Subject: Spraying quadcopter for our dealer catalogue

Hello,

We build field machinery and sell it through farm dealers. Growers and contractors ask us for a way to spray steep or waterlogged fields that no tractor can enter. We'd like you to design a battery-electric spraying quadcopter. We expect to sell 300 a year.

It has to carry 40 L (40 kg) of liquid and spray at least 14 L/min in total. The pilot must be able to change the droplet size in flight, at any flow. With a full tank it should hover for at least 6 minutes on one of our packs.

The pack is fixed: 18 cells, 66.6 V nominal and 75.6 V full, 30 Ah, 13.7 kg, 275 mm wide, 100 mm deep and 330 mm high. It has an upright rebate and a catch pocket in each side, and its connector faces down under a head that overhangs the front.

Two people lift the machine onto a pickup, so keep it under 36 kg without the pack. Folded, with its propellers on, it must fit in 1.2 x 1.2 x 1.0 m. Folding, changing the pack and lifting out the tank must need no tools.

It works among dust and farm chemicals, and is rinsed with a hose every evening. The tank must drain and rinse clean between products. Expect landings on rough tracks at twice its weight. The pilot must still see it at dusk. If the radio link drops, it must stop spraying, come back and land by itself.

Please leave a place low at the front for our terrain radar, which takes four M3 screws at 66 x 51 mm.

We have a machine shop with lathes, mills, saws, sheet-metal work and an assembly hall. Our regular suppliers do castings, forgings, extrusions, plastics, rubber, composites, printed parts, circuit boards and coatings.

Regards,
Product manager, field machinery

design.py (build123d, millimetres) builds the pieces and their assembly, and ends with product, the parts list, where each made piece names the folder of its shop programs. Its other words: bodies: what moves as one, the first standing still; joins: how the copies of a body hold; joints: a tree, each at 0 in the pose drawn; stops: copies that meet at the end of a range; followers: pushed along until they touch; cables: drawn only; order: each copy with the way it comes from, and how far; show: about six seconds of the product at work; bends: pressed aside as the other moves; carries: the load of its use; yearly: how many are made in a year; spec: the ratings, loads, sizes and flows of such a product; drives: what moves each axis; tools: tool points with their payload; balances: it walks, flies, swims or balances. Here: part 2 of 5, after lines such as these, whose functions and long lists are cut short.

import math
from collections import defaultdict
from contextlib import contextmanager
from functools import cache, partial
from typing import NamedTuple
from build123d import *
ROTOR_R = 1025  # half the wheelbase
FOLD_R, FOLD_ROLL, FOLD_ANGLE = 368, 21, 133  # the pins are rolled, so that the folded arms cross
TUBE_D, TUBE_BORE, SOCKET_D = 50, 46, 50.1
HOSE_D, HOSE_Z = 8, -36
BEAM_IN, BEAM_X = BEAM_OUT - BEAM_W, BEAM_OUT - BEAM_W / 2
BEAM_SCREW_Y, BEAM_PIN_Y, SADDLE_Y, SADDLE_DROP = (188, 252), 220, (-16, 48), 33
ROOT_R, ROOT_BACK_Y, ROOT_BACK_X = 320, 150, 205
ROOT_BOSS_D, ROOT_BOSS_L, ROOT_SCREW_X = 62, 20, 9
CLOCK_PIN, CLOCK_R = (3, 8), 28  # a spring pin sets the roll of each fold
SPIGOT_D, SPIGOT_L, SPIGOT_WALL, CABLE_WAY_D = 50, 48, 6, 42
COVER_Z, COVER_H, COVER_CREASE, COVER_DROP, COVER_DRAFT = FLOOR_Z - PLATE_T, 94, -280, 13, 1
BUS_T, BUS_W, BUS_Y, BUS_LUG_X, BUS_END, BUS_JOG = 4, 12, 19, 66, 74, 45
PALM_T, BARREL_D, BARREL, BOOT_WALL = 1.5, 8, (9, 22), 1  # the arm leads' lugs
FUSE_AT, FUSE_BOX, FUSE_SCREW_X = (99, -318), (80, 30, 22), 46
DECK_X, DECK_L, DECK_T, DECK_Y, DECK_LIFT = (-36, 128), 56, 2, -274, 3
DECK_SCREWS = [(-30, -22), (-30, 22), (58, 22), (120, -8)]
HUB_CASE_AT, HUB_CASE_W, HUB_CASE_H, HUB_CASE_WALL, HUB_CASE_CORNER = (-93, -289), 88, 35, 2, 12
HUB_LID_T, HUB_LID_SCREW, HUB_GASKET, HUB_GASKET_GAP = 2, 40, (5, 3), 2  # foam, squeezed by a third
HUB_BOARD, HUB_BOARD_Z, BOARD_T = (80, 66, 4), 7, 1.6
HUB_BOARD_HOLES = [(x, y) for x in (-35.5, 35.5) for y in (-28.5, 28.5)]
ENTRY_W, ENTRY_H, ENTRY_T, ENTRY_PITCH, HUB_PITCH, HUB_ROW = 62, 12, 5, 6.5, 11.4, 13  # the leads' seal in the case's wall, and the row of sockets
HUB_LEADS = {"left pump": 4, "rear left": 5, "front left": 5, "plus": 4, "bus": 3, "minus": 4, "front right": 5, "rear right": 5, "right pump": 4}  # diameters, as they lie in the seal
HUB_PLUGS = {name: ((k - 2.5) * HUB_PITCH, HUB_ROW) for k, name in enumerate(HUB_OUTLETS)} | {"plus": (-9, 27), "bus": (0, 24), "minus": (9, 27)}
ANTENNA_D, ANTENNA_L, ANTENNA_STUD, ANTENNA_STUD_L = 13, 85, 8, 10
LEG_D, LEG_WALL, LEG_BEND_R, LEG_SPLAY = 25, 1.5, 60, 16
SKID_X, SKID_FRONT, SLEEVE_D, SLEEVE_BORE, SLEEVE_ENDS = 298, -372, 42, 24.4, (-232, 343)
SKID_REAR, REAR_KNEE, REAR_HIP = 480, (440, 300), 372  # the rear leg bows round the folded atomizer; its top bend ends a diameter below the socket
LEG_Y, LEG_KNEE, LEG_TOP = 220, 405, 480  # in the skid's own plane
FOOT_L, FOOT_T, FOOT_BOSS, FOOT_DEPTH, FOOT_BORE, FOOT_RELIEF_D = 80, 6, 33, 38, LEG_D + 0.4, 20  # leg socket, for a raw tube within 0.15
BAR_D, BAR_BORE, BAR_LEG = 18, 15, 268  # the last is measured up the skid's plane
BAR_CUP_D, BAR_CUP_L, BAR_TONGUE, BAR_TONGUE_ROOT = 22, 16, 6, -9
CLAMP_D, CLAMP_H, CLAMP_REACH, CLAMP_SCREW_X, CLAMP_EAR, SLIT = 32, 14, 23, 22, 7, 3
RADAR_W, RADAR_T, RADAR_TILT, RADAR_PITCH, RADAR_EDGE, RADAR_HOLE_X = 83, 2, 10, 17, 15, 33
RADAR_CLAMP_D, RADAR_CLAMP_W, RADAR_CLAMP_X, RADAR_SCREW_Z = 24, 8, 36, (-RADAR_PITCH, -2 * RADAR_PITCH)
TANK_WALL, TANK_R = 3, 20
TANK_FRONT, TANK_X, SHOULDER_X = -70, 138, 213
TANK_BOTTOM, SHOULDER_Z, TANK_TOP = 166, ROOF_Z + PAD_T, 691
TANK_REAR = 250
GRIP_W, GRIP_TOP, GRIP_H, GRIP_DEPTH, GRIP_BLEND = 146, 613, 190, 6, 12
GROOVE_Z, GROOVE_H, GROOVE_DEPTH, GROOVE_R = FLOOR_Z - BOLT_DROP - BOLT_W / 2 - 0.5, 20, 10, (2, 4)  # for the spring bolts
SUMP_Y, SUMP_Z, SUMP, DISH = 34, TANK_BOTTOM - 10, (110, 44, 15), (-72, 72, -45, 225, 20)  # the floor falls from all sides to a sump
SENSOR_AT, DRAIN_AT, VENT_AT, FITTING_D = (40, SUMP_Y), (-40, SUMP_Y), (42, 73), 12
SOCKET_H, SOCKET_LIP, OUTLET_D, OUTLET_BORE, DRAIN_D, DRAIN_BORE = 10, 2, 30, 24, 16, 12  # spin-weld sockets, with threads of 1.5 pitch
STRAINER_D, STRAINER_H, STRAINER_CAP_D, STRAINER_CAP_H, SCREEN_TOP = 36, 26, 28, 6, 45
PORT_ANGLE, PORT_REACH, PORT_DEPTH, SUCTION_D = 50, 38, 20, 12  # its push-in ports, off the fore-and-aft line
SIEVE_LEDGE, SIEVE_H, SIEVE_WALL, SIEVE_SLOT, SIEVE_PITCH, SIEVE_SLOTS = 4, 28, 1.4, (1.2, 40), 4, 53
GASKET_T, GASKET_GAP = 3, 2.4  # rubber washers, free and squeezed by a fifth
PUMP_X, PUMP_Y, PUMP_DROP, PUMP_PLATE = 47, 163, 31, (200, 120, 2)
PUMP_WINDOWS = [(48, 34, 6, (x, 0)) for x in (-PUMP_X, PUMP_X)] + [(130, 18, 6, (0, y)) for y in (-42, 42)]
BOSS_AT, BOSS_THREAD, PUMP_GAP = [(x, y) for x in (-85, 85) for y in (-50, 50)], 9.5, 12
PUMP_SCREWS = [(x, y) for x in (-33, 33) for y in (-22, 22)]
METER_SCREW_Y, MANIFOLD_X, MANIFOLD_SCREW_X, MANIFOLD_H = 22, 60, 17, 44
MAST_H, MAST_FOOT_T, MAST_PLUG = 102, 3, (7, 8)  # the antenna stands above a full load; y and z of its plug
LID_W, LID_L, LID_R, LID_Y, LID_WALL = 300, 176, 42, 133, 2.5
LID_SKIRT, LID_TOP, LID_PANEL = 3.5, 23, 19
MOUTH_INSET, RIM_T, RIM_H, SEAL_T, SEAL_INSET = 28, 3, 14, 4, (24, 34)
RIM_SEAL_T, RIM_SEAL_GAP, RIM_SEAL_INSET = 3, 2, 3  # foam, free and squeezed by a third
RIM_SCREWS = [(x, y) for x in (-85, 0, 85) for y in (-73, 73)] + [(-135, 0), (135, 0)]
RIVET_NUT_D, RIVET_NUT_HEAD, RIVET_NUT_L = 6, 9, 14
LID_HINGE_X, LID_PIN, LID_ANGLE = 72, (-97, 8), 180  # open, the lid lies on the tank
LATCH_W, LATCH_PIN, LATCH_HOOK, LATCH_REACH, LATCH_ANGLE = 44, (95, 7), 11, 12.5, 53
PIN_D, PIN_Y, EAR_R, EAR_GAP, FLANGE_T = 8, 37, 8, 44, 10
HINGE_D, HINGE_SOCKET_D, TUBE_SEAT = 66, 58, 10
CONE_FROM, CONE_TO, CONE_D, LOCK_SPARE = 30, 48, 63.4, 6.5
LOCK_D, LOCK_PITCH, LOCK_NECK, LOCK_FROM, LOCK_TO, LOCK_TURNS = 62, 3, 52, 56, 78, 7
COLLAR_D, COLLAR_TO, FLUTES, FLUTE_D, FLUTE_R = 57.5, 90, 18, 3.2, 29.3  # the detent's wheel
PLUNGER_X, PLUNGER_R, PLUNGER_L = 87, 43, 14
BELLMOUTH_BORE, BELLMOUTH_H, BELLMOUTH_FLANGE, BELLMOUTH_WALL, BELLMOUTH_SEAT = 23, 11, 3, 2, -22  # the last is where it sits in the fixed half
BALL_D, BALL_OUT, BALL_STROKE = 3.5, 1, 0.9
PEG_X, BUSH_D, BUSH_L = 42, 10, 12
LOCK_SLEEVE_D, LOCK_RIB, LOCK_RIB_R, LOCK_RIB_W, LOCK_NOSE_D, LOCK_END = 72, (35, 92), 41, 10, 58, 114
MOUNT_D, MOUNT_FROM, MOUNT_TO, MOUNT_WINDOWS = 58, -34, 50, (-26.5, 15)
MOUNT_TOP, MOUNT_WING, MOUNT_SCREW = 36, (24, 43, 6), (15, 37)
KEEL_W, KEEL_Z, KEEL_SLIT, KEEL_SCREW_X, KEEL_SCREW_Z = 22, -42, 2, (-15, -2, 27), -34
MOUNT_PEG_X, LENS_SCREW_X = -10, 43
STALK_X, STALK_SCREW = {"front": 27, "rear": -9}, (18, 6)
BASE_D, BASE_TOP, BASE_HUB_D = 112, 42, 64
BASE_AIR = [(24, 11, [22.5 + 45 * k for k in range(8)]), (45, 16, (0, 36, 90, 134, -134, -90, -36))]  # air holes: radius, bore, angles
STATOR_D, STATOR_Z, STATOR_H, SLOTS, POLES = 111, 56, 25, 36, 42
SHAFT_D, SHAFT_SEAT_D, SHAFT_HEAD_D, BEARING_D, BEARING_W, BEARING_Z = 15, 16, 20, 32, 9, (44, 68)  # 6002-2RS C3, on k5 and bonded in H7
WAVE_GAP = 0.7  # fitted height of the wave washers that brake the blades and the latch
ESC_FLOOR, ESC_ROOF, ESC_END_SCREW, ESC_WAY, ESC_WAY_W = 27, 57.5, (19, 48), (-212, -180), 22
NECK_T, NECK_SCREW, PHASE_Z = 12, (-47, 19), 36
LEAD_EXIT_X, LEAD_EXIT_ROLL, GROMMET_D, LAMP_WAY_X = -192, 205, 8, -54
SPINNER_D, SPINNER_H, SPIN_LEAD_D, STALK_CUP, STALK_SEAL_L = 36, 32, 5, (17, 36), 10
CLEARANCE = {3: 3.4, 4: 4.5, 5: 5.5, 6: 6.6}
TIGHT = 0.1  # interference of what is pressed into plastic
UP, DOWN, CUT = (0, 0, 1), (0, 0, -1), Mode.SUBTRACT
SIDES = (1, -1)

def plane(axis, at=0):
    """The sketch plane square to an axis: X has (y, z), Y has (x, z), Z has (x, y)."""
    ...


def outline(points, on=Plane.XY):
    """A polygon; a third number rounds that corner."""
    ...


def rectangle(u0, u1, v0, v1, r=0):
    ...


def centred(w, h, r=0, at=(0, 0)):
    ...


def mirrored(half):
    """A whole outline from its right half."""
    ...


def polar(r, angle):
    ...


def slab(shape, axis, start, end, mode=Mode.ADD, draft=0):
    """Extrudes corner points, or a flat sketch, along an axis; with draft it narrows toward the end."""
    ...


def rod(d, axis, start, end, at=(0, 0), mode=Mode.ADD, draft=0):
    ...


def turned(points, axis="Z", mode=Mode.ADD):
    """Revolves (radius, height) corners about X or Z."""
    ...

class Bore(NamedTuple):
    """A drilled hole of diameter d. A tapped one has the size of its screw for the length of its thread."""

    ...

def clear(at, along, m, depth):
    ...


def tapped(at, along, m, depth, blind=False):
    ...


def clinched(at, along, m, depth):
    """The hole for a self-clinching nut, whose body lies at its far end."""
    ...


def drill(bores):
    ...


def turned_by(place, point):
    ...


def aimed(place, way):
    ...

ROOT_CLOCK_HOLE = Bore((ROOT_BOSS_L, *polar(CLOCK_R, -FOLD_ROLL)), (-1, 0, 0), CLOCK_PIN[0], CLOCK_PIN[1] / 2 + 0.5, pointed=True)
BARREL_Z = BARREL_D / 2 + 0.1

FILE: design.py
def make_lug_boot():
    """It grips the barrels of two lugs that lie palm to palm at z = 0, and covers them, their screw and the bar's end."""
    room, mouth, end = (BUS_W + 0.6, 2 * BARREL_D + 1), -7, BARREL[1] + 2
    with BuildPart() as boot:
        slab(centred(*[size + 2 * BOOT_WALL for size in room], 3), "X", mouth, end)
        slab(centred(*room, 2), "X", mouth, end - 5, CUT)
        for s in SIDES:
            rod(BARREL_D - 0.6, "X", mouth, end, (0, s * BARREL_Z), CUT)
    return boot.part


DECK_CLEAR = [clear((x, y, DECK_T), DOWN, 3, DECK_T) for x, y in DECK_SCREWS]


def make_deck():
    with BuildPart() as deck:
        slab(rectangle(*DECK_X, -DECK_L / 2, DECK_L / 2, 5), "Z", 0, DECK_T)
        drill(DECK_CLEAR)
    return deck.part


def make_hub_board():
    with BuildPart() as board:
        slab(centred(*HUB_BOARD), "Z", 0, BOARD_T)
        drill([Bore((x, y, BOARD_T), DOWN, 3.2, BOARD_T) for x, y in HUB_BOARD_HOLES])
        drill([Bore((*HUB_PLUGS[name], BOARD_T), DOWN, 3.75, BOARD_T) for name in ("plus", "minus")])  # the feed is soldered in
    return board.part


def hub_case_plan(inset=0):
    """Its corners are cut off, so that the lid's screws stand outside the gasket."""
    w = HUB_CASE_W / 2 - inset
    flat, r = HUB_CASE_W / 2 - HUB_CASE_CORNER - inset * math.tan(math.radians(22.5)), max(4 - inset, 1)
    return mirrored([(flat, -w, r), (w, -flat, r), (w, flat, r), (flat, w, r)])


ENTRY_Y, ENTRY_Z, HUB_LID_Z = HUB_CASE_W / 2 - HUB_CASE_WALL, HUB_CASE_H - ENTRY_H / 2, HUB_CASE_H + HUB_GASKET_GAP
HUB_LID_HOLES = [clear((a * HUB_LID_SCREW, b * HUB_LID_SCREW, HUB_LID_T), DOWN, 3, HUB_LID_T) for a in SIDES for b in SIDES]


def make_hub_case():
    """Keeps spray and wash water off the hub board. It is bedded on silicone, and the board's screws go through it into the belly plate."""
    t, h, boss = HUB_CASE_WALL, HUB_CASE_H, 6.4
    with BuildSketch() as ears, PolarLocations(HUB_LID_SCREW * math.sqrt(2) - 3, 4, 45):
        SlotCenterToCenter(6, boss)
    with BuildPart() as case:
        slab(hub_case_plan(), "Z", h, 0, draft=1)
        slab(ears.sketch, "Z", h, h - 8, draft=1)
        slab(rectangle(-ENTRY_W / 2 - t, ENTRY_W / 2 + t, ENTRY_Y - t, ENTRY_Y + ENTRY_T, 1), "Z", h, h - ENTRY_H - t, draft=1)
        slab(hub_case_plan(t), "Z", h, t, CUT, draft=1)
        slab(rectangle(-ENTRY_W / 2, ENTRY_W / 2, ENTRY_Y - 3, ENTRY_Y + ENTRY_T + 3), "Z", h, h - ENTRY_H, CUT, draft=1)
        for at in HUB_BOARD_HOLES:
            rod(7, "Z", t, HUB_BOARD_Z, at, draft=1)
            rod(CLEARANCE[3] + 0.2, "Z", HUB_BOARD_Z, 0, at, CUT, draft=1)
        for at in (b.at[:2] for b in HUB_LID_HOLES):
            rod(boss - 1, "Z", h, HUB_LID_Z, at)
            rod(2.5, "Z", HUB_LID_Z, h - 8, at, CUT, draft=0.6)
    return case.part


def make_hub_lid():
    with BuildPart() as lid:
        slab(centred(HUB_CASE_W, HUB_CASE_W, 4), "Z", 0, HUB_LID_T)
        drill(HUB_LID_HOLES)
    return lid.part


def make_hub_gasket():
    wide, high = HUB_GASKET
    with BuildPart() as gasket:
        slab(hub_case_plan(), "Z", 0, high)
        slab(hub_case_plan(wide), "Z", 0, high, CUT)
    return gasket.part


ENTRY_EDGE = centred(ENTRY_W + 0.6, ENTRY_H + 0.4, 0.5)
ENTRY_HOLES = {name: Bore(((k - len(HUB_LEADS) // 2) * ENTRY_PITCH, 0, 0), UP, d - 0.5, ENTRY_T) for k, (name, d) in enumerate(HUB_LEADS.items())}


def make_entry_seal():
    """It hugs the hub's leads, and the lid's gasket shuts on it."""
    with BuildPart() as seal:
        slab(ENTRY_EDGE, "Z", 0, ENTRY_T)
        drill(ENTRY_HOLES.values())  # the cuts from its top, by which leads with plugs are laid in, are left out
    return seal.part


def make_module(w, l, h, plugs):
    """A cased electronic unit with its keyed plugs, each (x, y) on a side wall."""
    with BuildPart() as module:
        slab(centred(w, l, 4), "Z", 0, h)
        chamfer(module.edges().group_by(Axis.Z)[-1], 1.2)
        for at in plugs:
            slab(centred(7, 7, 0.5, at), "Z", h / 2 - 2.5, h / 2 + 2.5)
    return module.part


def make_fuse_box():
    w, l, h = FUSE_BOX
    with BuildPart() as box:
        slab(centred(2 * FUSE_SCREW_X + 8, 12, 3), "Z", 0, 2)
        slab(centred(w, l, 3), "Z", 0, h)
        chamfer(box.edges().group_by(Axis.Z)[-1], 1.2)
        drill([clear((s * FUSE_SCREW_X, 0, 2), DOWN, 3, 2) for s in SIDES])
    return box.part


def make_radio_antenna():
    """A dipole in a flexible sleeve, which hangs under z = 0."""
    r = ANTENNA_D / 2
    with BuildPart() as antenna:
        turned([(0, ANTENNA_STUD_L), (ANTENNA_STUD / 2, ANTENNA_STUD_L), (ANTENNA_STUD / 2, 0), (r + 1.5, 0), (r + 1.5, -6), (r, -10), (r - 1.5, -ANTENNA_L, 4), (0, -ANTENNA_L)])
    return antenna.part


MAST_HOLES = [clear((s * MANIFOLD_SCREW_X, 0, MAST_FOOT_T), DOWN, 3, MAST_FOOT_T) for s in SIDES]


def make_satellite_antenna():
    """It stands behind the tank, where its compass is clear of the power leads."""
    with BuildPart() as antenna:
        slab(centred(2 * MANIFOLD_SCREW_X + 10, 14, 4), "Z", 0, MAST_FOOT_T)
        slab(centred(14, 2 * MAST_PLUG[0], 3), "Z", 0, MAST_PLUG[1] + 5)
        turned([(0, 0), (4, 0), (4, MAST_H - 13), (22, MAST_H - 11), (22, MAST_H, 4), (0, MAST_H)])
        drill(MAST_HOLES)
    return antenna.part


# ---------------------------------------------------------------- Landing gear

SKID_CORNERS = [(-LEG_Y, LEG_TOP), (-LEG_Y, LEG_KNEE), (SKID_FRONT, 0), (SKID_REAR, 0), REAR_KNEE, (LEG_Y, REAR_HIP), (LEG_Y, LEG_TOP)]
LEG_LEAN = math.degrees(math.atan2(-LEG_Y - SKID_FRONT, LEG_KNEE))
LEG_BOLT = LEG_TOP - 20
SKID_HOLES = [clear((LEG_D / 2, s * LEG_Y, LEG_BOLT), (-1, 0, 0), 5, LEG_D) for s in SIDES]


def bent_tube(corners, d, bore):
    """A tube along (y, z) corners."""
    with BuildPart() as tube:
        with BuildLine(Plane.YZ) as path:
            FilletPolyline(*corners, radius=LEG_BEND_R)
        start = Vector(0, *corners[0])
        with BuildSketch(Plane(start, z_dir=Vector(0, *corners[1]) - start)):
            Circle(d / 2)
            Circle(bore / 2, mode=CUT)
        sweep(path=path.wire())
    return tube.part


def make_skid():
    """Both legs of one side and the runner between them, drawn upright."""
    tube = bent_tube(SKID_CORNERS, LEG_D, LEG_D - 2 * LEG_WALL)
    with BuildPart() as skid:
        add(tube)
        drill(SKID_HOLES)
    return skid.part


def skid_sleeve(corner, knee, end, up=128):
    slope = (Vector(*knee) - Vector(*corner)).normalized()
    return bent_tube([tuple(Vector(*corner) + slope * up)[:2], corner, (end, 0)], SLEEVE_D, SLEEVE_BORE)


def make_front_sleeve():
    return skid_sleeve(SKID_CORNERS[2], SKID_CORNERS[1], SLEEVE_ENDS[0])


def make_rear_sleeve():
    return skid_sleeve(SKID_CORNERS[3], SKID_CORNERS[4], SLEEVE_ENDS[1])


def skid_place(side):
    return Pos(side * SKID_X, 0, SLEEVE_D / 2) * Rot(0, -side * LEG_SPLAY, 0)


FOOT_PLACE = Pos(BEAM_X, 0, COVER_Z)
FOOT_LEG = FOOT_PLACE.inverse() * skid_place(1)  # the skid's plane, as the socket has it
FOOT_SCREW_HOLES = [clear((0, y - LEG_Y, -FOOT_T), UP, 5, FOOT_T) for y in BEAM_SCREW_Y]
FOOT_SEAT = Bore(tuple(turned_by(FOOT_LEG, (0, 0, LEG_TOP - FOOT_DEPTH))), tuple(aimed(FOOT_LEG, UP)), FOOT_BORE, FOOT_DEPTH)
FOOT_RELIEF = FOOT_SEAT._replace(d=FOOT_RELIEF_D, depth=FOOT_DEPTH + 14)
FOOT_BOLT_HOLES = [clear(tuple(turned_by(FOOT_LEG, (s * FOOT_BOSS / 2, 0, LEG_BOLT))), tuple(aimed(FOOT_LEG, (-s, 0, 0))), 5, FOOT_BOSS / 2) for s in SIDES]


def leg_socket_section():
    """It leans with the leg."""
    mouth = [turned_by(FOOT_LEG, (s * FOOT_BOSS / 2, 0, LEG_TOP - FOOT_DEPTH)) for s in SIDES]
    return outline([(p.X, p.Z) for p in mouth] + [(p.X + p.Z * math.tan(math.radians(LEG_SPLAY)), 0) for p in mouth[::-1]])


def make_leg_socket():
    with BuildPart() as socket:
        slab(leg_socket_section(), "Y", -FOOT_L / 2, FOOT_L / 2)
        for s in SIDES:
            slab(rectangle(-FOOT_L, FOOT_L, s * FOOT_BOSS / 2, s * FOOT_L), "Z", -FOOT_T, -FOOT_L, CUT)
        drill([*FOOT_SCREW_HOLES, FOOT_SEAT, FOOT_RELIEF, *FOOT_BOLT_HOLES])
    return socket.part


def leg_clamp_place(side):
    """On the front leg: z along the leg, x outward."""
    y = SKID_FRONT + BAR_LEG * math.tan(math.radians(LEG_LEAN))
    up = aimed(skid_place(side) * Rot(-LEG_LEAN, 0, 0), UP) * side
    outward = Vector(side, 0, 0)
    return Plane(turned_by(skid_place(side), (0, y, BAR_LEG)), x_dir=outward - up * outward.dot(up), z_dir=up).location


BAR_PIVOT = turned_by(leg_clamp_place(1), (-CLAMP_REACH, 0, 0))
BAR_PLACE = Plane((0, BAR_PIVOT.Y, BAR_PIVOT.Z), x_dir=(1, 0, 0), z_dir=Vector(1, 0, 0).cross(aimed(leg_clamp_place(1), (0, 1, 0)))).location
LEG_CLAMP_HOLES = [clear((x, -CLAMP_EAR, 0), (0, 1, 0), 4, CLAMP_EAR) for x in (CLAMP_SCREW_X, -CLAMP_REACH)]


def leg_clamp_section():
    with BuildSketch() as section:
        Circle(CLAMP_D / 2)
        add(outline(rectangle(-CLAMP_REACH - 6, CLAMP_SCREW_X + 5, -CLAMP_EAR, CLAMP_EAR, 1.5)))
        fillet([v for v in section.vertices() if abs(Vector(v).length - CLAMP_D / 2) < 0.01 and v.Y < -1], 3.2)
        Circle(LEG_D / 2, mode=CUT)
        add(outline([(-40, -BAR_TONGUE / 2), (0, -BAR_TONGUE / 2), (0, -0.5), (40, -0.5), (40, 40), (-40, 40)]), mode=CUT)
    return section.sketch


def make_leg_clamp():
    """One half: a pair of them grips the leg and the crossbar's tongue."""
    with BuildPart() as clamp:
        slab(leg_clamp_section(), "Z", -CLAMP_H / 2, CLAMP_H / 2)
        drill(LEG_CLAMP_HOLES)
    return clamp.part


BAR_HALF = BAR_PIVOT.X - 14
BAR_SCREW = BAR_HALF - BAR_CUP_L / 2
CROSSBAR_HOLES = [clear((s * BAR_SCREW, -BAR_D / 2, 0), (0, 1, 0), 4, BAR_D) for s in SIDES]
BAR_END_HOLES = [clear((0, -BAR_TONGUE / 2, 0), (0, 1, 0), 4, BAR_TONGUE), clear((BAR_SCREW - BAR_PIVOT.X, -BAR_CUP_D / 2, 0), (0, 1, 0), 4, BAR_CUP_D)]


def make_crossbar():
    with BuildPart() as bar:
        rod(BAR_D, "X", -BAR_HALF, BAR_HALF)
        rod(BAR_BORE, "X", -BAR_HALF, BAR_HALF, mode=CUT)
        drill(CROSSBAR_HOLES)
    return bar.part


BAR_END_PROFILE = [(0, -14), (BAR_D / 2 + 0.05, -14), (BAR_D / 2 + 0.05, -14 - BAR_CUP_L), (BAR_CUP_D / 2, -14 - BAR_CUP_L), (BAR_CUP_D / 2, -12), (8, -10), (8, 1), (4, 5), (0, 5)]


def make_crossbar_end():
    """The origin is its pivot."""
    with BuildPart() as end:
        turned(BAR_END_PROFILE, "X")
        for s in SIDES:
            slab(rectangle(BAR_TONGUE_ROOT, 10, s * BAR_TONGUE / 2, s * 12), "Z", -12, 12, CUT)
        drill(BAR_END_HOLES)
    return end.part


RADAR_FACE = -RADAR_CLAMP_D / 2 - 0.5
RADAR_CLAMP_HOLES = [clear((0, RADAR_FACE, z), (0, 1, 0), 3, 12) for z in RADAR_SCREW_Z]
RADAR_CLAMP_TAPS = [tapped((0, 7.5, z), (0, -1, 0), 3, 7) for z in RADAR_SCREW_Z]


def make_radar_clamp():
    with BuildPart() as clamp:
        with BuildSketch(plane("X", -RADAR_CLAMP_W / 2)) as ring:
            Circle(RADAR_CLAMP_D / 2)
            add(outline(rectangle(RADAR_FACE, 7.5, RADAR_SCREW_Z[1] - 5, 0, 1.5)))
            fillet([v for v in ring.vertices() if abs(v.X - 7.5) < 0.01 and abs(Vector(v).length - RADAR_CLAMP_D / 2) < 0.01], 3)
            add(outline([(RADAR_FACE, -5), (RADAR_FACE, 6, 4), (-5, 8), (-5, -5)]))
            Circle(BAR_D / 2 + 0.05, mode=CUT)
            add(outline(rectangle(-SLIT / 2 - 0.1, SLIT / 2 + 0.1, -50, 0)), mode=CUT)
        extrude(amount=RADAR_CLAMP_W)
        drill(RADAR_CLAMP_HOLES + RADAR_CLAMP_TAPS)
    return clamp.part


RADAR_HOLES = [clear((s * x, y, RADAR_T), DOWN, 3, RADAR_T) for s in SIDES for x, ys in ((RADAR_CLAMP_X, RADAR_SCREW_Z), (RADAR_HOLE_X, (0, -3 * RADAR_PITCH))) for y in ys]


def make_radar_plate():
    """Drawn flat: y = 0 is level with the crossbar. The four holes in its corners take a terrain radar."""
    with BuildPart() as plate:
        slab(rectangle(-RADAR_W / 2, RADAR_W / 2, -3 * RADAR_PITCH - RADAR_EDGE, RADAR_EDGE, 5), "Z", 0, RADAR_T)
        drill(RADAR_HOLES)
    return plate.part


# ---------------------------------------------------------------- Tank


def swollen(front, side, plan, r):
    """The convex block with these three views, grown by r so that all its edges are round."""
    with BuildPart() as core:
        slab(front, "Y", -400, 400)
        slab(side, "X", -400, 400, Mode.INTERSECT)
        slab(plan, "Z", 0, 800, Mode.INTERSECT)
        offset(amount=r, kind=Kind.ARC)
    return core.part


@cache
def tank_body(inset=0):
    """The tank's outer form, or with inset its room: 40 L and 7 L of air."""
    x, w, front, rear = TANK_X - TANK_R, SHOULDER_X - TANK_R, TANK_FRONT + TANK_R, TANK_REAR - TANK_R
    low, seat, top = TANK_BOTTOM + TANK_R, SHOULDER_Z + TANK_R, TANK_TOP - TANK_R
    well = swollen(mirrored([(x - 22, low), (x, low + 24), (x, seat + 10)]), rectangle(front, rear, 0, 800), centred(800, 800), TANK_R - inset)
    shoulder = swollen(mirrored([(w - 7, seat), (w, seat + 12), (w, top - 34), (w - 12, top - 12), (w - 40, top)]),
                       [(front, 0), (front, top - 38), (32, top), (rear - 6, top), (rear, top - 14), (rear, 0)], centred(800, 800), TANK_R - inset)
    haunch = swollen(mirrored([(x - 4, seat - 20), (x + 20, seat + 4)]), rectangle(front + 1, rear - 1, 0, 800), centred(800, 800), TANK_R - inset)
    with BuildPart() as body:
        add([well, shoulder, haunch])
        lean, (x0, x1, *dish) = inset * 0.27, DISH
        loft([outline(rectangle(x0 + lean, x1 - lean, *dish), plane("Z", TANK_BOTTOM + inset)).face(),
              outline(centred(SUMP[0] - 2 * lean, *SUMP[1:], (0, SUMP_Y)), plane("Z", SUMP_Z + inset)).face()], ruled=True)
        wall, floor, z0, z1, (inner, outer) = TANK_X - inset + 0.05, TANK_X - GROOVE_DEPTH - inset, GROOVE_Z - inset, GROOVE_Z + GROOVE_H + inset, GROOVE_R
        groove = [(wall + 5, z0 - 6, 0), (wall, z0 - 6, 0), (wall, z0, outer - inset), (floor, z0, inner + inset), (floor, z1, inner + inset), (wall, z1, outer - inset), (wall, z1 + 6, 0), (wall + 5, z1 + 6, 0)]
        for s in SIDES:
            slab([(s * u, v, r) for u, v, r in groove], "Y", TANK_FRONT, TANK_REAR, CUT)
        grow, face = inset * 0.27, TANK_FRONT + inset
        slab(centred(GRIP_W + 2 * grow, GRIP_H + 2 * grow, 28 + grow, (0, GRIP_TOP - GRIP_H / 2)), "Y", face - 0.5, face + GRIP_DEPTH, CUT, draft=60)
        for y, blend in ((face, GRIP_BLEND - inset), (face + GRIP_DEPTH, GRIP_BLEND + inset)):
            fillet([e for e in body.edges().filter_by_position(Axis.Y, y - 0.01, y + 0.01) if abs(e.center().X) < GRIP_W / 2 + 2 and abs(e.center().Z - GRIP_TOP + GRIP_H / 2) < GRIP_H / 2 + 2], blend)
    return body.part


def lid_plan(inset):
    return centred(LID_W - 2 * inset, LID_L - 2 * inset, LID_R - inset)


FITTING_HOLE = FITTING_D + 0.5
TANK_FLOOR_HOLES = [Bore((x, y, SUMP_Z), UP, d, TANK_WALL) for x, y, d in [(0, SUMP_Y, OUTLET_BORE), (*DRAIN_AT, DRAIN_BORE), (*SENSOR_AT, FITTING_HOLE)]]
TANK_TOP_HOLES = [Bore((x, LID_Y + y, TANK_TOP), DOWN, RIVET_NUT_D, TANK_WALL) for x, y in RIM_SCREWS]
TANK_VENT_HOLE = Bore((VENT_AT[0], LID_Y + VENT_AT[1], TANK_TOP), DOWN, FITTING_HOLE, TANK_WALL)
SIEVE_INSET = MOUTH_INSET + LID_WALL + 0.7
MOUTH = [(x, y + LID_Y, r) for x, y, r in lid_plan(MOUTH_INSET + LID_WALL + SIEVE_LEDGE)]


def make_tank():
    outer, room = tank_body(), tank_body(TANK_WALL)
    with BuildPart() as tank:
        add(outer)
        add(room, mode=CUT)
        slab(MOUTH, "Z", TANK_TOP - 10, TANK_TOP, CUT)
        drill([*TANK_FLOOR_HOLES, *TANK_TOP_HOLES, TANK_VENT_HOLE])
    return tank.part

def make_fill_sieve():
    """It lies on the ledge inside the rim, at z = 0, and is lifted out by the fin on its floor."""
    t, floor = SIEVE_WALL, SIEVE_WALL - SIEVE_H
    with BuildSketch() as slots, GridLocations(SIEVE_PITCH, SIEVE_SLOT[1] + 8, SIEVE_SLOTS, 2):
        Rectangle(*SIEVE_SLOT)
    with BuildPart() as sieve:
        slab(lid_plan(SIEVE_INSET), "Z", 0, t)
        slab(lid_plan(SIEVE_INSET + SIEVE_LEDGE), "Z", 0, -SIEVE_H, draft=3)
        slab(lid_plan(SIEVE_INSET + SIEVE_LEDGE + t), "Z", t, floor, CUT, draft=3)
        slab(centred(40, t + 0.3), "Z", floor, floor + 15, draft=1)
        slab(slots.sketch, "Z", -SIEVE_H, floor, CUT)
    return sieve.part


RIM_SEAL_HOLES = [Bore((*at, RIM_SEAL_T), DOWN, d, RIM_SEAL_T) for at, d in [(VENT_AT, FITTING_D - 0.4), *[(at, RIVET_NUT_HEAD - 0.4) for at in RIM_SCREWS]]]  # they hug the vent and the rivet nuts


def make_rim_seal():
    with BuildPart() as seal:
        slab(lid_plan(RIM_SEAL_INSET), "Z", 0, RIM_SEAL_T)
        slab(lid_plan(MOUTH_INSET + LID_WALL), "Z", 0, RIM_SEAL_T, CUT)
        drill(RIM_SEAL_HOLES)
    return seal.part


LUG_T, HINGE_LUG_X, TAB_X = 3, 21, 17
LATCH_LUG_X = LATCH_W / 2 + WAVE_GAP + LUG_T / 2


def lug_holes(x, apart, pin, d):
    return [Bore((x + s * (apart + LUG_T / 2), *pin), (-s, 0, 0), d, LUG_T) for s in SIDES]


RIM_PIN_HOLES = [hole for s in SIDES for hole in lug_holes(s * LID_HINGE_X, HINGE_LUG_X, LID_PIN, 3 - TIGHT)] + lug_holes(0, LATCH_LUG_X, LATCH_PIN, 3 - TIGHT)
LID_PIN_HOLES = [hole for s in SIDES for hole in lug_holes(s * LID_HINGE_X, TAB_X, LID_PIN, 3.3)]
HINGE_FOOT = mirrored([(HINGE_LUG_X - LUG_T / 2, LID_PIN[0] + 5), (HINGE_LUG_X - LUG_T / 2, LID_PIN[0] - 5.5), (HINGE_LUG_X + LUG_T / 2, LID_PIN[0] - 5.5), (HINGE_LUG_X + 8, 2 - LID_L / 2)])


@cache
def rim_moulding():
    with BuildPart() as rim:
        slab(lid_plan(0), "Z", 0, RIM_T)
        slab(lid_plan(MOUTH_INSET - 0.2), "Z", RIM_T, RIM_H, draft=1)
        for x in (-LID_HINGE_X, LID_HINGE_X):
            slab([(x + u, v) for u, v in HINGE_FOOT], "Z", 0, RIM_T)
            for s in SIDES:
                slab(centred(LUG_T, 11, 0, (x + s * HINGE_LUG_X, LID_PIN[0])), "Z", RIM_T, LID_PIN[1] + 4.5, draft=1)
        slab(centred(2 * LATCH_LUG_X + 6, 20, 2, (0, LATCH_PIN[0] - 3)), "Z", 0, RIM_T)
        for s in SIDES:
            slab(centred(LUG_T, 10, 0, (s * LATCH_LUG_X, LATCH_PIN[0])), "Z", RIM_T, LATCH_PIN[1] + 4.5, draft=1)
        slab(lid_plan(MOUTH_INSET + LID_WALL - 0.25), "Z", 0, RIM_H, CUT, draft=1)
        drill([Bore((*VENT_AT, RIM_T), DOWN, FITTING_HOLE, RIM_T), *[clear((x, y, RIM_T), DOWN, 4, RIM_T) for x, y in RIM_SCREWS]])
    return rim.part


def make_rim():
    with BuildPart() as rim:
        add(rim_moulding())
        drill(RIM_PIN_HOLES)
    return rim.part


def lid_body(inset=0):
    """The lid's outer form, or with inset its room."""
    def level(step, z):
        return outline(lid_plan(step), plane("Z", z)).face()

    with BuildPart() as body:
        loft([level(inset, LID_SKIRT), level(inset + 0.3, 12 - inset * 0.4), level(10 + inset * 0.4, LID_TOP - inset)], ruled=True)
        loft([level(17 - inset * 0.4, LID_TOP - inset), level(21 - inset * 0.4, LID_PANEL - inset)], ruled=True, mode=CUT)
    return body.part


LEDGE_Z, TAB_Z = LATCH_PIN[1] + LATCH_HOOK, LID_PIN[1] + 4.5


def lid_moulding():
    outer, room, py = lid_body(), lid_body(LID_WALL), LID_PIN[0]
    with BuildPart() as lid:
        add(outer)
        for x in (-LID_HINGE_X, LID_HINGE_X):
            slab(rectangle(x - TAB_X, x + TAB_X, py - 3, -80), "Z", TAB_Z, TAB_Z + LID_WALL)
            for s in SIDES:
                slab(rectangle(x + s * TAB_X - LUG_T / 2, x + s * TAB_X + LUG_T / 2, py - 4, -80), "Z", LID_SKIRT, TAB_Z + LID_WALL, draft=1)
        slab(rectangle(-LATCH_W / 2, LATCH_W / 2, 76, LATCH_PIN[0] + 1), "Z", LEDGE_Z - LID_WALL, LEDGE_Z)
        add(room, mode=CUT)
        ceiling = LID_PANEL - LID_WALL
        for inset in (SEAL_INSET[0] - 1, SEAL_INSET[1] - 0.5):  # two ribs pinch the seal between them
            slab(lid_plan(inset), "Z", ceiling, ceiling - 2.5, draft=1)
            slab(lid_plan(inset + 1.5), "Z", ceiling - 2.5, ceiling, CUT, draft=1)
    return lid.part


def make_lid():
    with BuildPart() as lid:
        add(lid_moulding())
        drill(LID_PIN_HOLES)
    return lid.part


def make_lid_seal():
    with BuildPart() as seal:
        slab(lid_plan(SEAL_INSET[0]), "Z", 0, SEAL_T)
        slab(lid_plan(SEAL_INSET[1]), "Z", 0, SEAL_T, CUT)
    return seal.part


def latch_section():
    """Its long hook takes the ledge 6 mm above its seat, and cams it down. A wave washer at each end keeps it where it is set."""
    h, tip = LATCH_HOOK, -LATCH_REACH
    with BuildSketch() as section:
        Circle(3.5)
        add(outline([(0, 0), (5, 0), (5, h + 3, 2), (7, h + 9, 0.8), (4.3, h + 9.6, 0.8), (2, h + 3.6, 1), (tip, h + 3.4, 1), (tip, h + 1.3, 0.5), (-6, h, 10), (2, h, 0.5), (2, 2)]))
        Circle(1.65, mode=CUT)
    return section.sketch


def make_latch():
    with BuildPart() as latch:
        slab(latch_section(), "X", -LATCH_W / 2, LATCH_W / 2)
    return latch.part


PUMP_PORTS = (12, -37)  # heights of the inlet and the outlet
FLANGE_Z = TANK_WALL + GASKET_GAP  # of the fittings, from the tank's underside
STRAINER_END = -SOCKET_H - STRAINER_H
PORT_Z = TANK_BOTTOM - PUMP_GAP - PUMP_PLATE[2] - PUMP_DROP + PUMP_PORTS[0] - SUMP_Z  # level with the pumps' inlets


def make_weld_socket(d, bore):
    """Spin-welded under a hole in the sump, so that nothing stands above the floor; z = 0 is the sump's underside."""
    r = d / 2
    with BuildPart() as socket:
        turned([(bore / 2, 0), (r + 5, 0), (r + 5, -3), (r + 3, -4), (r + 3, -SOCKET_H), (r, -SOCKET_H), (r, -SOCKET_LIP), (bore / 2, -SOCKET_LIP)])
    return socket.part


def make_strainer_head():
    """It screws into the outlet from outside, and is the tee for both pumps; z = 0 is the sump's underside."""
    r, bore, room = STRAINER_D / 2, OUTLET_BORE / 2, STRAINER_CAP_D / 2
    with BuildPart() as head:
        turned([(0, -SOCKET_LIP), (OUTLET_D / 2, -SOCKET_LIP), (OUTLET_D / 2, -SOCKET_H), (r, -SOCKET_H), (r, STRAINER_END), (0, STRAINER_END)])
        for s in SIDES:
            with Locations(Plane((0, 0, PORT_Z), z_dir=(*polar(1, 90 + s * PORT_ANGLE), 0))):
                Cylinder(SUCTION_D / 2 + 4, PORT_REACH, align=(Align.CENTER, Align.CENTER, Align.MIN))
        turned([(0, 0), (bore, 0), (bore, -SOCKET_H - 3), (room, -SOCKET_H - 3), (room, STRAINER_END), (0, STRAINER_END)], mode=CUT)
        for way in (90 + s * PORT_ANGLE for s in SIDES):
            drill([Bore((*polar(PORT_REACH, way), PORT_Z), (*polar(-1, way), 0), d, depth) for d, depth in ((SUCTION_D, PORT_DEPTH), (SUCTION_D - 3, PORT_REACH - bore))])
    return head.part


def make_strainer_cap():
    """Its screen stands up through the floor and is open from below floor level; it is unscrewed and drawn out from underneath."""
    r, thread, top, foot = OUTLET_BORE / 2 - 0.1, STRAINER_CAP_D / 2, STRAINER_END + STRAINER_CAP_H, STRAINER_END - STRAINER_CAP_H
    with BuildPart() as cap:
        turned([(0, foot), (thread + 2, foot, 1), (thread + 2, STRAINER_END), (thread, STRAINER_END), (thread, top), (r, top), (r, SCREEN_TOP, 2), (0, SCREEN_TOP)])
        rod(2 * r - 3, "Z", top, SCREEN_TOP - 2, mode=CUT)
        with Locations((0, 0, (SCREEN_TOP - 4) / 2)), PolarLocations(0, 6, angular_range=180):
            Box(2 * thread, 3, SCREEN_TOP - 4, mode=CUT)  # the mesh in these windows is left out
        with Locations((0, 0, PORT_Z)), PolarLocations(0, 2, angular_range=180):
            Box(2 * thread, 10, SUCTION_D, mode=CUT)
    return cap.part


COCK_Z, COCK_D, COCK_PLUG_D, COCK_BORE, COCK_FACE, LEVER_W, LEVER_L = -21, 20, 13, 9, -12, 6, 24


def make_drain_cock():
    """z = 0 is the sump's underside; two pips stop its lever."""
    r, pip = COCK_D / 2, LEVER_W / 2 + 1.5
    with BuildPart() as cock:
        turned([(0, -SOCKET_LIP), (DRAIN_D / 2, -SOCKET_LIP), (DRAIN_D / 2, -SOCKET_H), (r, -SOCKET_H), (r, COCK_Z - 11), (6, COCK_Z - 11), (6, COCK_Z - 19), (6.6, COCK_Z - 19), (5.6, COCK_Z - 23), (0, COCK_Z - 23)])
        rod(COCK_D + 1, "X", COCK_FACE, 0, (0, COCK_Z))
        for y, z in ((7, pip), (-pip, -7)):
            rod(3, "X", COCK_FACE, COCK_FACE - 3, (y, COCK_Z + z))
        rod(COCK_BORE, "Z", 0, COCK_Z - 23, mode=CUT)
        rod(COCK_PLUG_D + 0.1, "X", COCK_FACE, 7, (0, COCK_Z), CUT)
    return cock.part


def make_drain_lever():
    """Drawn shut; it opens downward."""
    with BuildPart() as lever:
        rod(COCK_PLUG_D, "X", COCK_FACE - 0.1, 6.9, (0, COCK_Z))
        slab(rectangle(-LEVER_W / 2, LEVER_L, COCK_Z - LEVER_W / 2, COCK_Z + LEVER_W / 2, 2), "X", COCK_FACE - 4, COCK_FACE - 0.1)
        rod(COCK_BORE - 1, "Y", -COCK_D, COCK_D, (0, COCK_Z), CUT)
    return lever.part


def make_fitting_nut(d, flats, high):
    with BuildPart() as nut:
        with BuildSketch():
            RegularPolygon(flats / 2, 6, major_radius=False)
            Circle(d / 2, mode=CUT)
        extrude(amount=high)
    return nut.part


def make_level_sensor():
    with BuildPart() as sensor:
        turned([(0, -16), (4, -16), (4, -10), (FITTING_D / 2, -10), (FITTING_D / 2, FLANGE_Z), (10, FLANGE_Z), (10, 9), (4, 10), (4, 60), (0, 62)])
    return sensor.part


def make_vent():
    """It breathes under the lid's skirt, 60 mm over a full load; z = 0 is the underside of its head."""
    with BuildPart() as vent:
        turned([(2.5, -18), (FITTING_D / 2, -18), (FITTING_D / 2, 0), (10, 0), (10, 5, 2), (2.5, 5)])
    return vent.part


BOSS_TAP = tapped((0, 0, -PUMP_GAP), UP, 5, BOSS_THREAD)


def make_tank_boss():
    """Spin-welded on from outside, so that no screw of the pumps pierces the floor; z = 0 is the tank's underside."""
    with BuildPart() as boss:
        turned([(0, 0), (11, 0), (11, -3), (7, -4), (7, -PUMP_GAP), (0, -PUMP_GAP)])
        drill([BOSS_TAP])
    return boss.part


RIVET_NUT_TAP = tapped((0, 0, RIM_SEAL_GAP), DOWN, 4, RIM_SEAL_GAP + RIVET_NUT_L - 1.5)


def make_rivet_nut():
    """Set from above; its head stops the rim over the foam. z = 0 is the tank's top."""
    with BuildPart() as nut:
        rod(RIVET_NUT_HEAD, "Z", 0, RIM_SEAL_GAP)
        rod(RIVET_NUT_D, "Z", -RIVET_NUT_L, 0)  # the fold that it forms under the wall is left out
        drill([RIVET_NUT_TAP])
    return nut.part


METER_AT = PUMP_PLATE[1] / 2 + 12
PUMP_NUT_HOLES = [clinched((s * x, y, 0), UP, 4, PUMP_PLATE[2]) for s in SIDES for x, y in [(METER_SCREW_Y, METER_AT), *[(PUMP_X + x, y) for x, y in PUMP_SCREWS]]]


def make_pump_plate():
    w, l, t = PUMP_PLATE
    with BuildPart() as plate:
        slab(mirrored([(w / 2, -l / 2, 8), (w / 2, l / 2, 8), (32, l / 2, 4), (32, METER_AT + 10, 6)]), "Z", 0, t)
        for window in PUMP_WINDOWS:
            slab(centred(*window), "Z", 0, t, CUT)
        drill([clear((x, y, 0), UP, 5, t) for x, y in BOSS_AT] + PUMP_NUT_HOLES)
    return plate.part


def make_pump():
    """Diaphragm pump: head toward -y with its two ports, motor behind; the origin is on the shaft."""
    with BuildPart() as pump:
        rod(54, "Y", -20, 52)
        slab(centred(56, 56, 10), "Y", -62, -20)
        slab(centred(76, 56, 5), "Z", PUMP_DROP - 3, PUMP_DROP)
        slab(centred(36, 50), "Z", 16, PUMP_DROP - 3)
        slab(centred(18, 22, 4, (0, -34)), "Y", -44, -20)
        rod(17, "Y", -72, -62, (0, PUMP_PORTS[0]))
        rod(SUCTION_D, "Y", -72, -72 + PORT_DEPTH, (0, PUMP_PORTS[0]), CUT)
        rod(10, "Y", -40, -20, (0, PUMP_PORTS[1]), CUT)
        rod(41, "Y", -8, 44, mode=CUT)
        rod(22, "Y", -42, -24, mode=CUT)
        rod(8.1, "Y", -48, 50, mode=CUT)
        drill([clear((x, y, PUMP_DROP), DOWN, 4, 3) for x, y in PUMP_SCREWS])
    return pump.part


def make_pump_rotor():
    with BuildPart() as rotor:
        rod(8, "Y", -47.9, 49.9)
        rod(40, "Y", -7.9, 43.9)
        rod(16, "Y", -41, -25, (0, 2))  # the eccentric that works the diaphragm
    return rotor.part


def make_flow_meter():
    """Two channels along y; it hangs under z = 0."""
    with BuildPart() as meter:
        slab(centred(2 * METER_SCREW_Y + 12, 16, 4), "Z", -3, 0)
        slab(centred(32, 22, 4), "Z", -78, -3)
        for x, z in ((-8, -68), (8, -68)):
            rod(14, "Y", -18, 18, (x, z))
            rod(10, "Y", -18, 18, (x, z), CUT)
        drill([clear((s * METER_SCREW_Y, 0, 0), DOWN, 4, 3) for s in SIDES])
    return meter.part


def make_manifold():
    """Push-in manifold: one port below, two toward +x; it hangs under z = 0."""
    with BuildPart() as manifold:
        slab(centred(2 * MANIFOLD_SCREW_X + 10, 14, 4), "Z", -3, 0)
        slab(centred(22, 16, 3), "Z", -MANIFOLD_H, -3)
        drill([Bore((0, 0, -MANIFOLD_H), UP, 10, 34)] + [Bore((11, 0, z), (-1, 0, 0), HOSE_D, 11) for z in (-15, -29)])
        drill([clear((s * MANIFOLD_SCREW_X, 0, 0), DOWN, 3, 3) for s in SIDES])
    return manifold.part


# ---------------------------------------------------------------- Fold

HINGE_BACK = ROOT_R + ROOT_BOSS_L - FOLD_R
TONGUE_BORE, EAR_ROOT = HINGE_SOCKET_D + 0.1, PIN_Y - EAR_R - 8
SPIGOT_TAPS = [tapped((ROOT_R + ROOT_SCREW_X - FOLD_R, *polar(SPIGOT_D / 2, a)), (0, *polar(-1, a)), 5, SPIGOT_WALL) for a in range(0, 360, 90)]
EAR_HOLE = Bore((0, PIN_Y, HINGE_D / 2), DOWN, PIN_D, HINGE_D, reamed=True)
HINGE_CLOCK_HOLE = ROOT_CLOCK_HOLE._replace(at=(HINGE_BACK, -CLOCK_R, 0), along=(1, 0, 0))
# The half of the tube that is cut away in front of the flange, round the ears.
HINGE_RELIEF = [(0, -0.3, 6.3), (70, -0.3), (70, 60), (-FLANGE_T - 9, 60), (-FLANGE_T - 9, PIN_Y + EAR_R), (EAR_R, PIN_Y + EAR_R, EAR_R - 0.1), (EAR_R, PIN_Y - EAR_R, 3), (0, PIN_Y - EAR_R - 4, 6.3)]


def hinge_root_section(bore=CABLE_WAY_D):
    with BuildSketch() as section:
        Circle(HINGE_D / 2)
        add(outline(rectangle(0, PIN_Y + EAR_R, -HINGE_D / 2, HINGE_D / 2)))
        Circle(bore / 2, mode=CUT)
    return section.sketch


def hinge_root_profile():
    back, s, r, land = HINGE_BACK - SPIGOT_L, SPIGOT_D / 2 - 0.025, HINGE_D / 2, SPIGOT_D / 2 - SPIGOT_WALL
    return [(CABLE_WAY_D / 2, back), (s - 1, back), (s, back + 1), (s, HINGE_BACK), (r - 1, HINGE_BACK), (r, HINGE_BACK + 1), (r, CONE_FROM), (CONE_D / 2, CONE_TO),
            (TONGUE_BORE / 2, CONE_TO), (TONGUE_BORE / 2, 0), (SOCKET_D / 2, 0), (SOCKET_D / 2, BELLMOUTH_SEAT), (land, -30), (land, -46), (CABLE_WAY_D / 2, -49)]


def make_hinge_root():
    """The fixed half: spigot, flange with two ears, and the half-round tongue that the sleeve wedges."""
    with BuildPart() as root:
        turned(hinge_root_profile(), "X")
        slab(hinge_root_section(TONGUE_BORE + 2), "X", -FLANGE_T, EAR_R)
        slab(HINGE_RELIEF, "Z", -HINGE_D, HINGE_D, CUT)
        slab(rectangle(-FLANGE_T - 1, 2 * EAR_R, -EAR_GAP / 2, EAR_GAP / 2, 4.2), "Y", EAR_ROOT, 60, CUT)
        drill([*SPIGOT_TAPS, EAR_HOLE, HINGE_CLOCK_HOLE])
    return root.part


KNUCKLE_W, KNUCKLE_END = EAR_GAP - 2.2, 18
KNUCKLE_HOLE = Bore((0, PIN_Y, KNUCKLE_W / 2), DOWN, BUSH_D, KNUCKLE_W, reamed=True)
PEG_TAPS = [tapped((PEG_X, 0, s * HINGE_SOCKET_D / 2), (0, 0, -s), 5, 5) for s in SIDES]
KNUCKLE = [(0, 10), (0, PIN_Y - EAR_R - 4.5, 6.3), (-EAR_R, PIN_Y - EAR_R + 2, 3), (-EAR_R, PIN_Y + EAR_R, EAR_R - 0.1), (5, PIN_Y + EAR_R, EAR_R - 0.1), (KNUCKLE_END, 32), (KNUCKLE_END, 10)]


def hinge_socket_section(d=HINGE_SOCKET_D, bore=TUBE_BORE - 2):
    with BuildSketch() as section:
        Circle(d / 2)
        add(outline(rectangle(0, PIN_Y + EAR_R, -KNUCKLE_W / 2, KNUCKLE_W / 2)))
        fillet([v for v in section.vertices() if abs(Vector(v).length - d / 2) < 0.01 and v.X > 1], 4.5)
        Circle(bore / 2, mode=CUT)
    return section.sketch


def hinge_socket_profile():
    r, t, c, s = HINGE_SOCKET_D / 2, LOCK_D / 2, COLLAR_D / 2, SOCKET_D / 2
    return [(TUBE_BORE / 2 - 1, 0), (r, 0), (r, LOCK_NECK), (t, LOCK_FROM + 0.5), (t, LOCK_TO - 2), (c, LOCK_TO), (c, COLLAR_TO - 1), (c - 1, COLLAR_TO),
            (s + 0.6, COLLAR_TO), (s, COLLAR_TO - 0.6), (s, TUBE_SEAT - BELLMOUTH_FLANGE), (TUBE_BORE / 2 - 1, TUBE_SEAT - BELLMOUTH_FLANGE)]


FLUTE_FROM = LOCK_TO + 1


def make_hinge_socket():
    """The moving half: knuckle, seat for the 50 mm tube, the sleeve's M62 x 3 thread, and the fluted collar that its detent clicks on."""
    with BuildSketch() as flutes, PolarLocations(FLUTE_R, FLUTES):
        Circle(FLUTE_D / 2)
    with BuildPart() as socket:
        slab(hinge_socket_section(bore=SOCKET_D + 1), "X", -EAR_R, KNUCKLE_END)
        slab([(0, -40), (KNUCKLE_END, -40), *reversed(KNUCKLE[1:-1])], "Z", -40, 40, Mode.INTERSECT)
        turned(hinge_socket_profile(), "X")
        slab(flutes.sketch, "X", FLUTE_FROM, COLLAR_TO, CUT)
        drill([KNUCKLE_HOLE, *PEG_TAPS])
    return socket.part


def lock_sleeve_section(bore):
    with BuildSketch() as section:
        Circle(LOCK_SLEEVE_D / 2)
        RectangleRounded(2 * LOCK_RIB_R, LOCK_RIB_W, 1.5)
        Circle(bore / 2, mode=CUT)
    return section.sketch


LOCK_STEP, LOCK_LUG_D, LOCK_FLOOR = 102, 65, COLLAR_TO + LOCK_SPARE
PLUNGER_TAPS = [tapped((PLUNGER_X, s * LOCK_RIB_R, 0), (0, -s, 0), 6, LOCK_RIB_R - CONE_D / 2 + 0.5) for s in SIDES]


def lock_sleeve_profile():
    r, wedge, t = LOCK_SLEEVE_D / 2, 0.025, LOCK_D / 2  # tightened, its cone is so far into the tongue's
    return [(HINGE_D / 2 - wedge, CONE_FROM), (r - 1, CONE_FROM), (r, CONE_FROM + 1), (r, LOCK_RIB[1]), (LOCK_LUG_D / 2, LOCK_STEP - 1), (LOCK_LUG_D / 2, LOCK_END - 3),
            (LOCK_NOSE_D / 2, LOCK_END - 3), (LOCK_NOSE_D / 2, LOCK_END), (TUBE_D / 2 + 0.5, LOCK_END), (TUBE_D / 2 + 0.5, LOCK_FLOOR), (CONE_D / 2, LOCK_FLOOR), (CONE_D / 2, LOCK_TO - 2),
            (t, LOCK_TO - 2), (t, LOCK_FROM), (CONE_D / 2 - wedge, LOCK_FROM), (CONE_D / 2 - wedge, CONE_TO)]


def make_lock_sleeve():
    """Its slow cone wedges the tongue. A ball plunger in each rib keeps it from shaking loose: together they hold about 2 N m."""
    with BuildSketch() as waist:
        Circle(LOCK_SLEEVE_D / 2)
        with BuildSketch(mode=CUT) as nose:
            Circle(LOCK_NOSE_D / 2)
            Rectangle(LOCK_SLEEVE_D - 2, LOCK_RIB_W + 2)
            fillet([v for v in nose.vertices() if abs(Vector(v).length - LOCK_NOSE_D / 2) < 0.01 and abs(v.Y) > 1], 2.8)
    with BuildPart() as sleeve:
        turned(lock_sleeve_profile(), "X")
        slab(lock_sleeve_section(LOCK_SLEEVE_D - 2), "X", *LOCK_RIB)
        slab(waist.sketch, "X", LOCK_STEP, LOCK_END, CUT)
        drill(PLUNGER_TAPS)
    return sleeve.part


BALL_Z = BALL_D / 2 - BALL_OUT - PLUNGER_L


def make_plunger():
    """The origin is the middle of its outer end."""
    room, back = BALL_D / 2 + 0.05, BALL_Z + BALL_D / 2 + BALL_STROKE
    with BuildPart() as plunger:
        turned([(0, 0), (2.5, 0), (3, -0.5), (3, 0.6 - PLUNGER_L), (2.4, -PLUNGER_L), (room - 0.2, -PLUNGER_L), (room, 0.5 - PLUNGER_L), (room, back), (0, back)])
        with BuildSketch():
            RegularPolygon(1.5, 6, major_radius=False)
        extrude(amount=-2.5, mode=CUT)
    return plunger.part


def make_plunger_ball():
    with BuildPart() as ball, Locations((0, 0, BALL_Z)):
        Sphere(BALL_D / 2)
    return ball.part


PIN_GROOVE = HINGE_D + 0.2


def hinge_pin_profile():
    r, g = PIN_D / 2 - 0.02, PIN_GROOVE
    return [(0, 3), (5.5, 3), (6.5, 2), (6.5, 0), (r, 0), (r, -g), (3, -g), (3, -g - 0.8), (r, -g - 0.8), (r, -g - 2.5), (r - 0.6, -g - 3.1), (0, -g - 3.1)]


def make_hinge_pin():
    with BuildPart() as pin:
        turned(hinge_pin_profile())
    return pin.part


def make_hinge_bush():
    with BuildPart() as bush:
        turned([(PIN_D / 2, 1), (7.5, 1), (7.5, 0), (BUSH_D / 2 + 0.03, 0), (BUSH_D / 2 + 0.03, -BUSH_L), (PIN_D / 2, -BUSH_L)])
    return bush.part


def make_bellmouth():
    """Lines each half of a fold, so that the leads' conduit bends over round nylon and meets no metal edge. z = 0 is the back of its flange."""
    bore, nose, flange, h, t = BELLMOUTH_BORE / 2, TUBE_BORE / 2 - 1.1, TUBE_D / 2 - 0.05, BELLMOUTH_H, BELLMOUTH_WALL
    with BuildPart() as mouth:
        turned([(nose - t + 0.1, 0), (flange, 0), (flange, BELLMOUTH_FLANGE), (nose, BELLMOUTH_FLANGE), (nose - 0.1, h, 1.5), (bore, h, 8), (bore, 0, 0.9), (bore + t - 0.1, 0, 0.9),
                (bore + t, h - t, 6), (nose - t, h - t)])
    return mouth.part


LEAD_EXIT = Pos(LEAD_EXIT_X, 0, 0) * Rot(LEAD_EXIT_ROLL, 0, 0)


def make_arm_tube():
    """Bought cut and drilled; the origin is under the rotor shaft."""
    start, r = FOLD_R + TUBE_SEAT - ROTOR_R, TUBE_D / 2
    with BuildPart() as tube:
        turned([(TUBE_BORE / 2, start), (r, start), (r, MOUNT_TO), (TUBE_BORE / 2, MOUNT_TO)], "X")
        slab(rectangle(*ESC_WAY, -ESC_WAY_W / 2, ESC_WAY_W / 2, 5), "Z", 0, r, CUT)  # the silicone that beds the leads in both slots is left out
        slab(centred(18, 7, 3, (LAMP_WAY_X, 0)), "Z", 0, r, CUT)
        drill([Bore(tuple(turned_by(LEAD_EXIT, (0, 0, r))), tuple(aimed(LEAD_EXIT, DOWN)), GROMMET_D, 3)])
        drill([Bore((x, s * r, 0), (0, -s, 0), d, 3) for s in SIDES for x, d in ((MOUNT_PEG_X, 4.1), (LENS_SCREW_X, 3.2))])
        drill([Bore((FOLD_R + PEG_X - ROTOR_R, *polar(r, a)), (0, *polar(-1, a)), 5.1, 3) for k in SIDES for a in (90 + k * FOLD_ROLL, 270 + k * FOLD_ROLL)])
    return tube.part


def make_lead_grommet():
    """z = 0 is the tube's outside."""
    r, lip = GROMMET_D / 2 + 0.05, GROMMET_D / 2 + 1.2
    with BuildPart() as grommet:
        turned([(SPIN_LEAD_D / 2, 1.5), (lip, 1.5, 0.8), (lip, 0), (r, 0), (r, -2.6), (lip, -2.6), (lip - 1.2, -4.5), (SPIN_LEAD_D / 2, -4.5)])
    return grommet.part


def make_hose_clip():
    with BuildPart() as clip:
        with BuildSketch(plane("X", -4)):
            Circle(TUBE_D / 2 + 1.8)
            with Locations((0, HOSE_Z + 3)):
                RectangleRounded(13, 19, 4)
            Circle(TUBE_D / 2, mode=CUT)
            with Locations((0, HOSE_Z)):
                Circle(HOSE_D / 2 + 0.3, mode=CUT)
        extrude(amount=8)
    return clip.part


# ---------------------------------------------------------------- Pod


def mount_section(bore=SOCKET_D):
    _, wing, t = MOUNT_WING
    with BuildSketch() as section:
        with Locations(Rot(0, 0, -90)):
            Circle(MOUNT_D / 2)
        add(outline(mirrored([(14, 0), (14, MOUNT_TOP - t, 3), (wing, MOUNT_TOP - t, 1), (wing, MOUNT_TOP, 1)])))
        add(outline(rectangle(-KEEL_W / 2, KEEL_W / 2, KEEL_Z, 0, 1.5)))
        with Locations(Rot(0, 0, -90)):
            Circle(bore / 2, mode=CUT)
    return section.sketch


MOUNT_BASE_HOLES = [clear((a * MOUNT_SCREW[0], b * MOUNT_SCREW[1], MOUNT_TOP), DOWN, 5, MOUNT_WING[2]) for a in SIDES for b in SIDES]
KEEL_CLEAR = [clear((x, -KEEL_W / 2, KEEL_SCREW_Z), (0, 1, 0), 4, KEEL_W / 2) for x in KEEL_SCREW_X]
KEEL_TAPS = [tapped((x, KEEL_W / 2, KEEL_SCREW_Z), (0, -1, 0), 4, KEEL_W / 2) for x in KEEL_SCREW_X]
PUCK_TAPS = [tapped((x, STALK_SCREW[1], KEEL_Z), UP, 4, 9.5, True) for x in sorted({c + s * STALK_SCREW[0] for c in STALK_X.values() for s in SIDES})]
MOUNT_PEG_TAPS = [tapped((MOUNT_PEG_X, s * MOUNT_D / 2, 0), (0, -s, 0), 4, 5) for s in SIDES]
LENS_SCREW_HOLES = [tapped((LENS_SCREW_X, s * MOUNT_D / 2, 0), (0, -s, 0), 3, 5) for s in SIDES]
TABLE_AIR_HOLES = [Bore((*polar(r, a), MOUNT_TOP), DOWN, d, MOUNT_WING[2]) for r, d, angles in BASE_AIR[:1] for a in angles if abs(polar(r, a)[1]) > r / 2]  # under the hub's
MOUNT_HOLES = MOUNT_BASE_HOLES + TABLE_AIR_HOLES + KEEL_CLEAR + KEEL_TAPS + PUCK_TAPS + MOUNT_PEG_TAPS + LENS_SCREW_HOLES
MOUNT_WINDOW = (9.5, 38, 4.5)
WING_CUT_Y = 22


def make_motor_mount():
    """A slit clamp for the 50 mm tube, with the motor's table on top and a keel for the atomizer below."""
    with BuildPart() as mount:
        slab(mount_section(), "X", MOUNT_FROM, MOUNT_TO)
        for x in MOUNT_WINDOWS:
            slab(centred(*MOUNT_WINDOW, (x, 0)), "Y", -MOUNT_D, MOUNT_D, CUT)
        for s in SIDES:
            slab(rectangle(MOUNT_WING[0], MOUNT_TO + 1, 26, MOUNT_TOP + 1), "Y", s * WING_CUT_Y, s * 50, CUT)
        slab(rectangle(-KEEL_SLIT / 2, KEEL_SLIT / 2, KEEL_Z, 0), "X", MOUNT_FROM, MOUNT_TO, CUT)
        drill(MOUNT_HOLES)
    return mount.part


BASE_HUB_TOP = BEARING_Z[1] + BEARING_W
BASE_MOUNT_TAPS = [tapped((*b.at[:2], MOUNT_TOP), UP, 5, BASE_TOP - MOUNT_TOP) for b in MOUNT_BASE_HOLES]
BASE_NECK_TAPS = [tapped((NECK_SCREW[0], s * NECK_SCREW[1], MOUNT_TOP), UP, 4, BASE_TOP - MOUNT_TOP) for s in SIDES]
BASE_AIR_HOLES = [Bore((*polar(r, a), MOUNT_TOP), UP, d, (BASE_TOP if 2 * r > BASE_HUB_D else BASE_HUB_TOP) - MOUNT_TOP) for r, d, angles in BASE_AIR for a in angles]
BASE_SLOT = rectangle(-BASE_D / 2 - 8, -38, -8.5, 8.5, 4.5)


def motor_base_profile():
    r, hub, seat, low = BASE_D / 2, BASE_HUB_D / 2, BEARING_D / 2 + 0.01, BEARING_Z[0] + BEARING_W
    return [(seat + 0.6, MOUNT_TOP), (r, MOUNT_TOP), (r, BASE_TOP), (hub + 2, BASE_TOP, 2), (hub + 2, STATOR_Z), (hub, STATOR_Z), (hub, BASE_HUB_TOP - 0.8), (hub - 0.8, BASE_HUB_TOP),
            (seat + 0.6, BASE_HUB_TOP), (seat, BASE_HUB_TOP - 0.6), (seat, BEARING_Z[1]), (seat - 2, BEARING_Z[1]), (seat - 2, low), (seat, low), (seat, MOUNT_TOP + 0.6)]


def make_motor_base():
    with BuildPart() as base:
        turned(motor_base_profile())
        slab(BASE_SLOT, "Z", MOUNT_TOP, BASE_TOP, CUT)
        drill(BASE_MOUNT_TAPS + BASE_NECK_TAPS + BASE_AIR_HOLES)
    return base.part


def make_stator():
    r = STATOR_D / 2
    with BuildPart() as stator:
        with BuildSketch():
            Circle(37)
            with PolarLocations(r - 10.2, SLOTS):
                Rectangle(20, 4.4)
            with PolarLocations(r - 0.9, SLOTS):
                Rectangle(1.5, 7.6)
            Circle(BASE_HUB_D / 2 + 0.02, mode=CUT)
        extrude(amount=STATOR_H)
        with Locations((0, 0, STATOR_H / 2)), PolarLocations(46, SLOTS):
            Box(14, 6.4, STATOR_H + 8)  # coils
    return stator.part
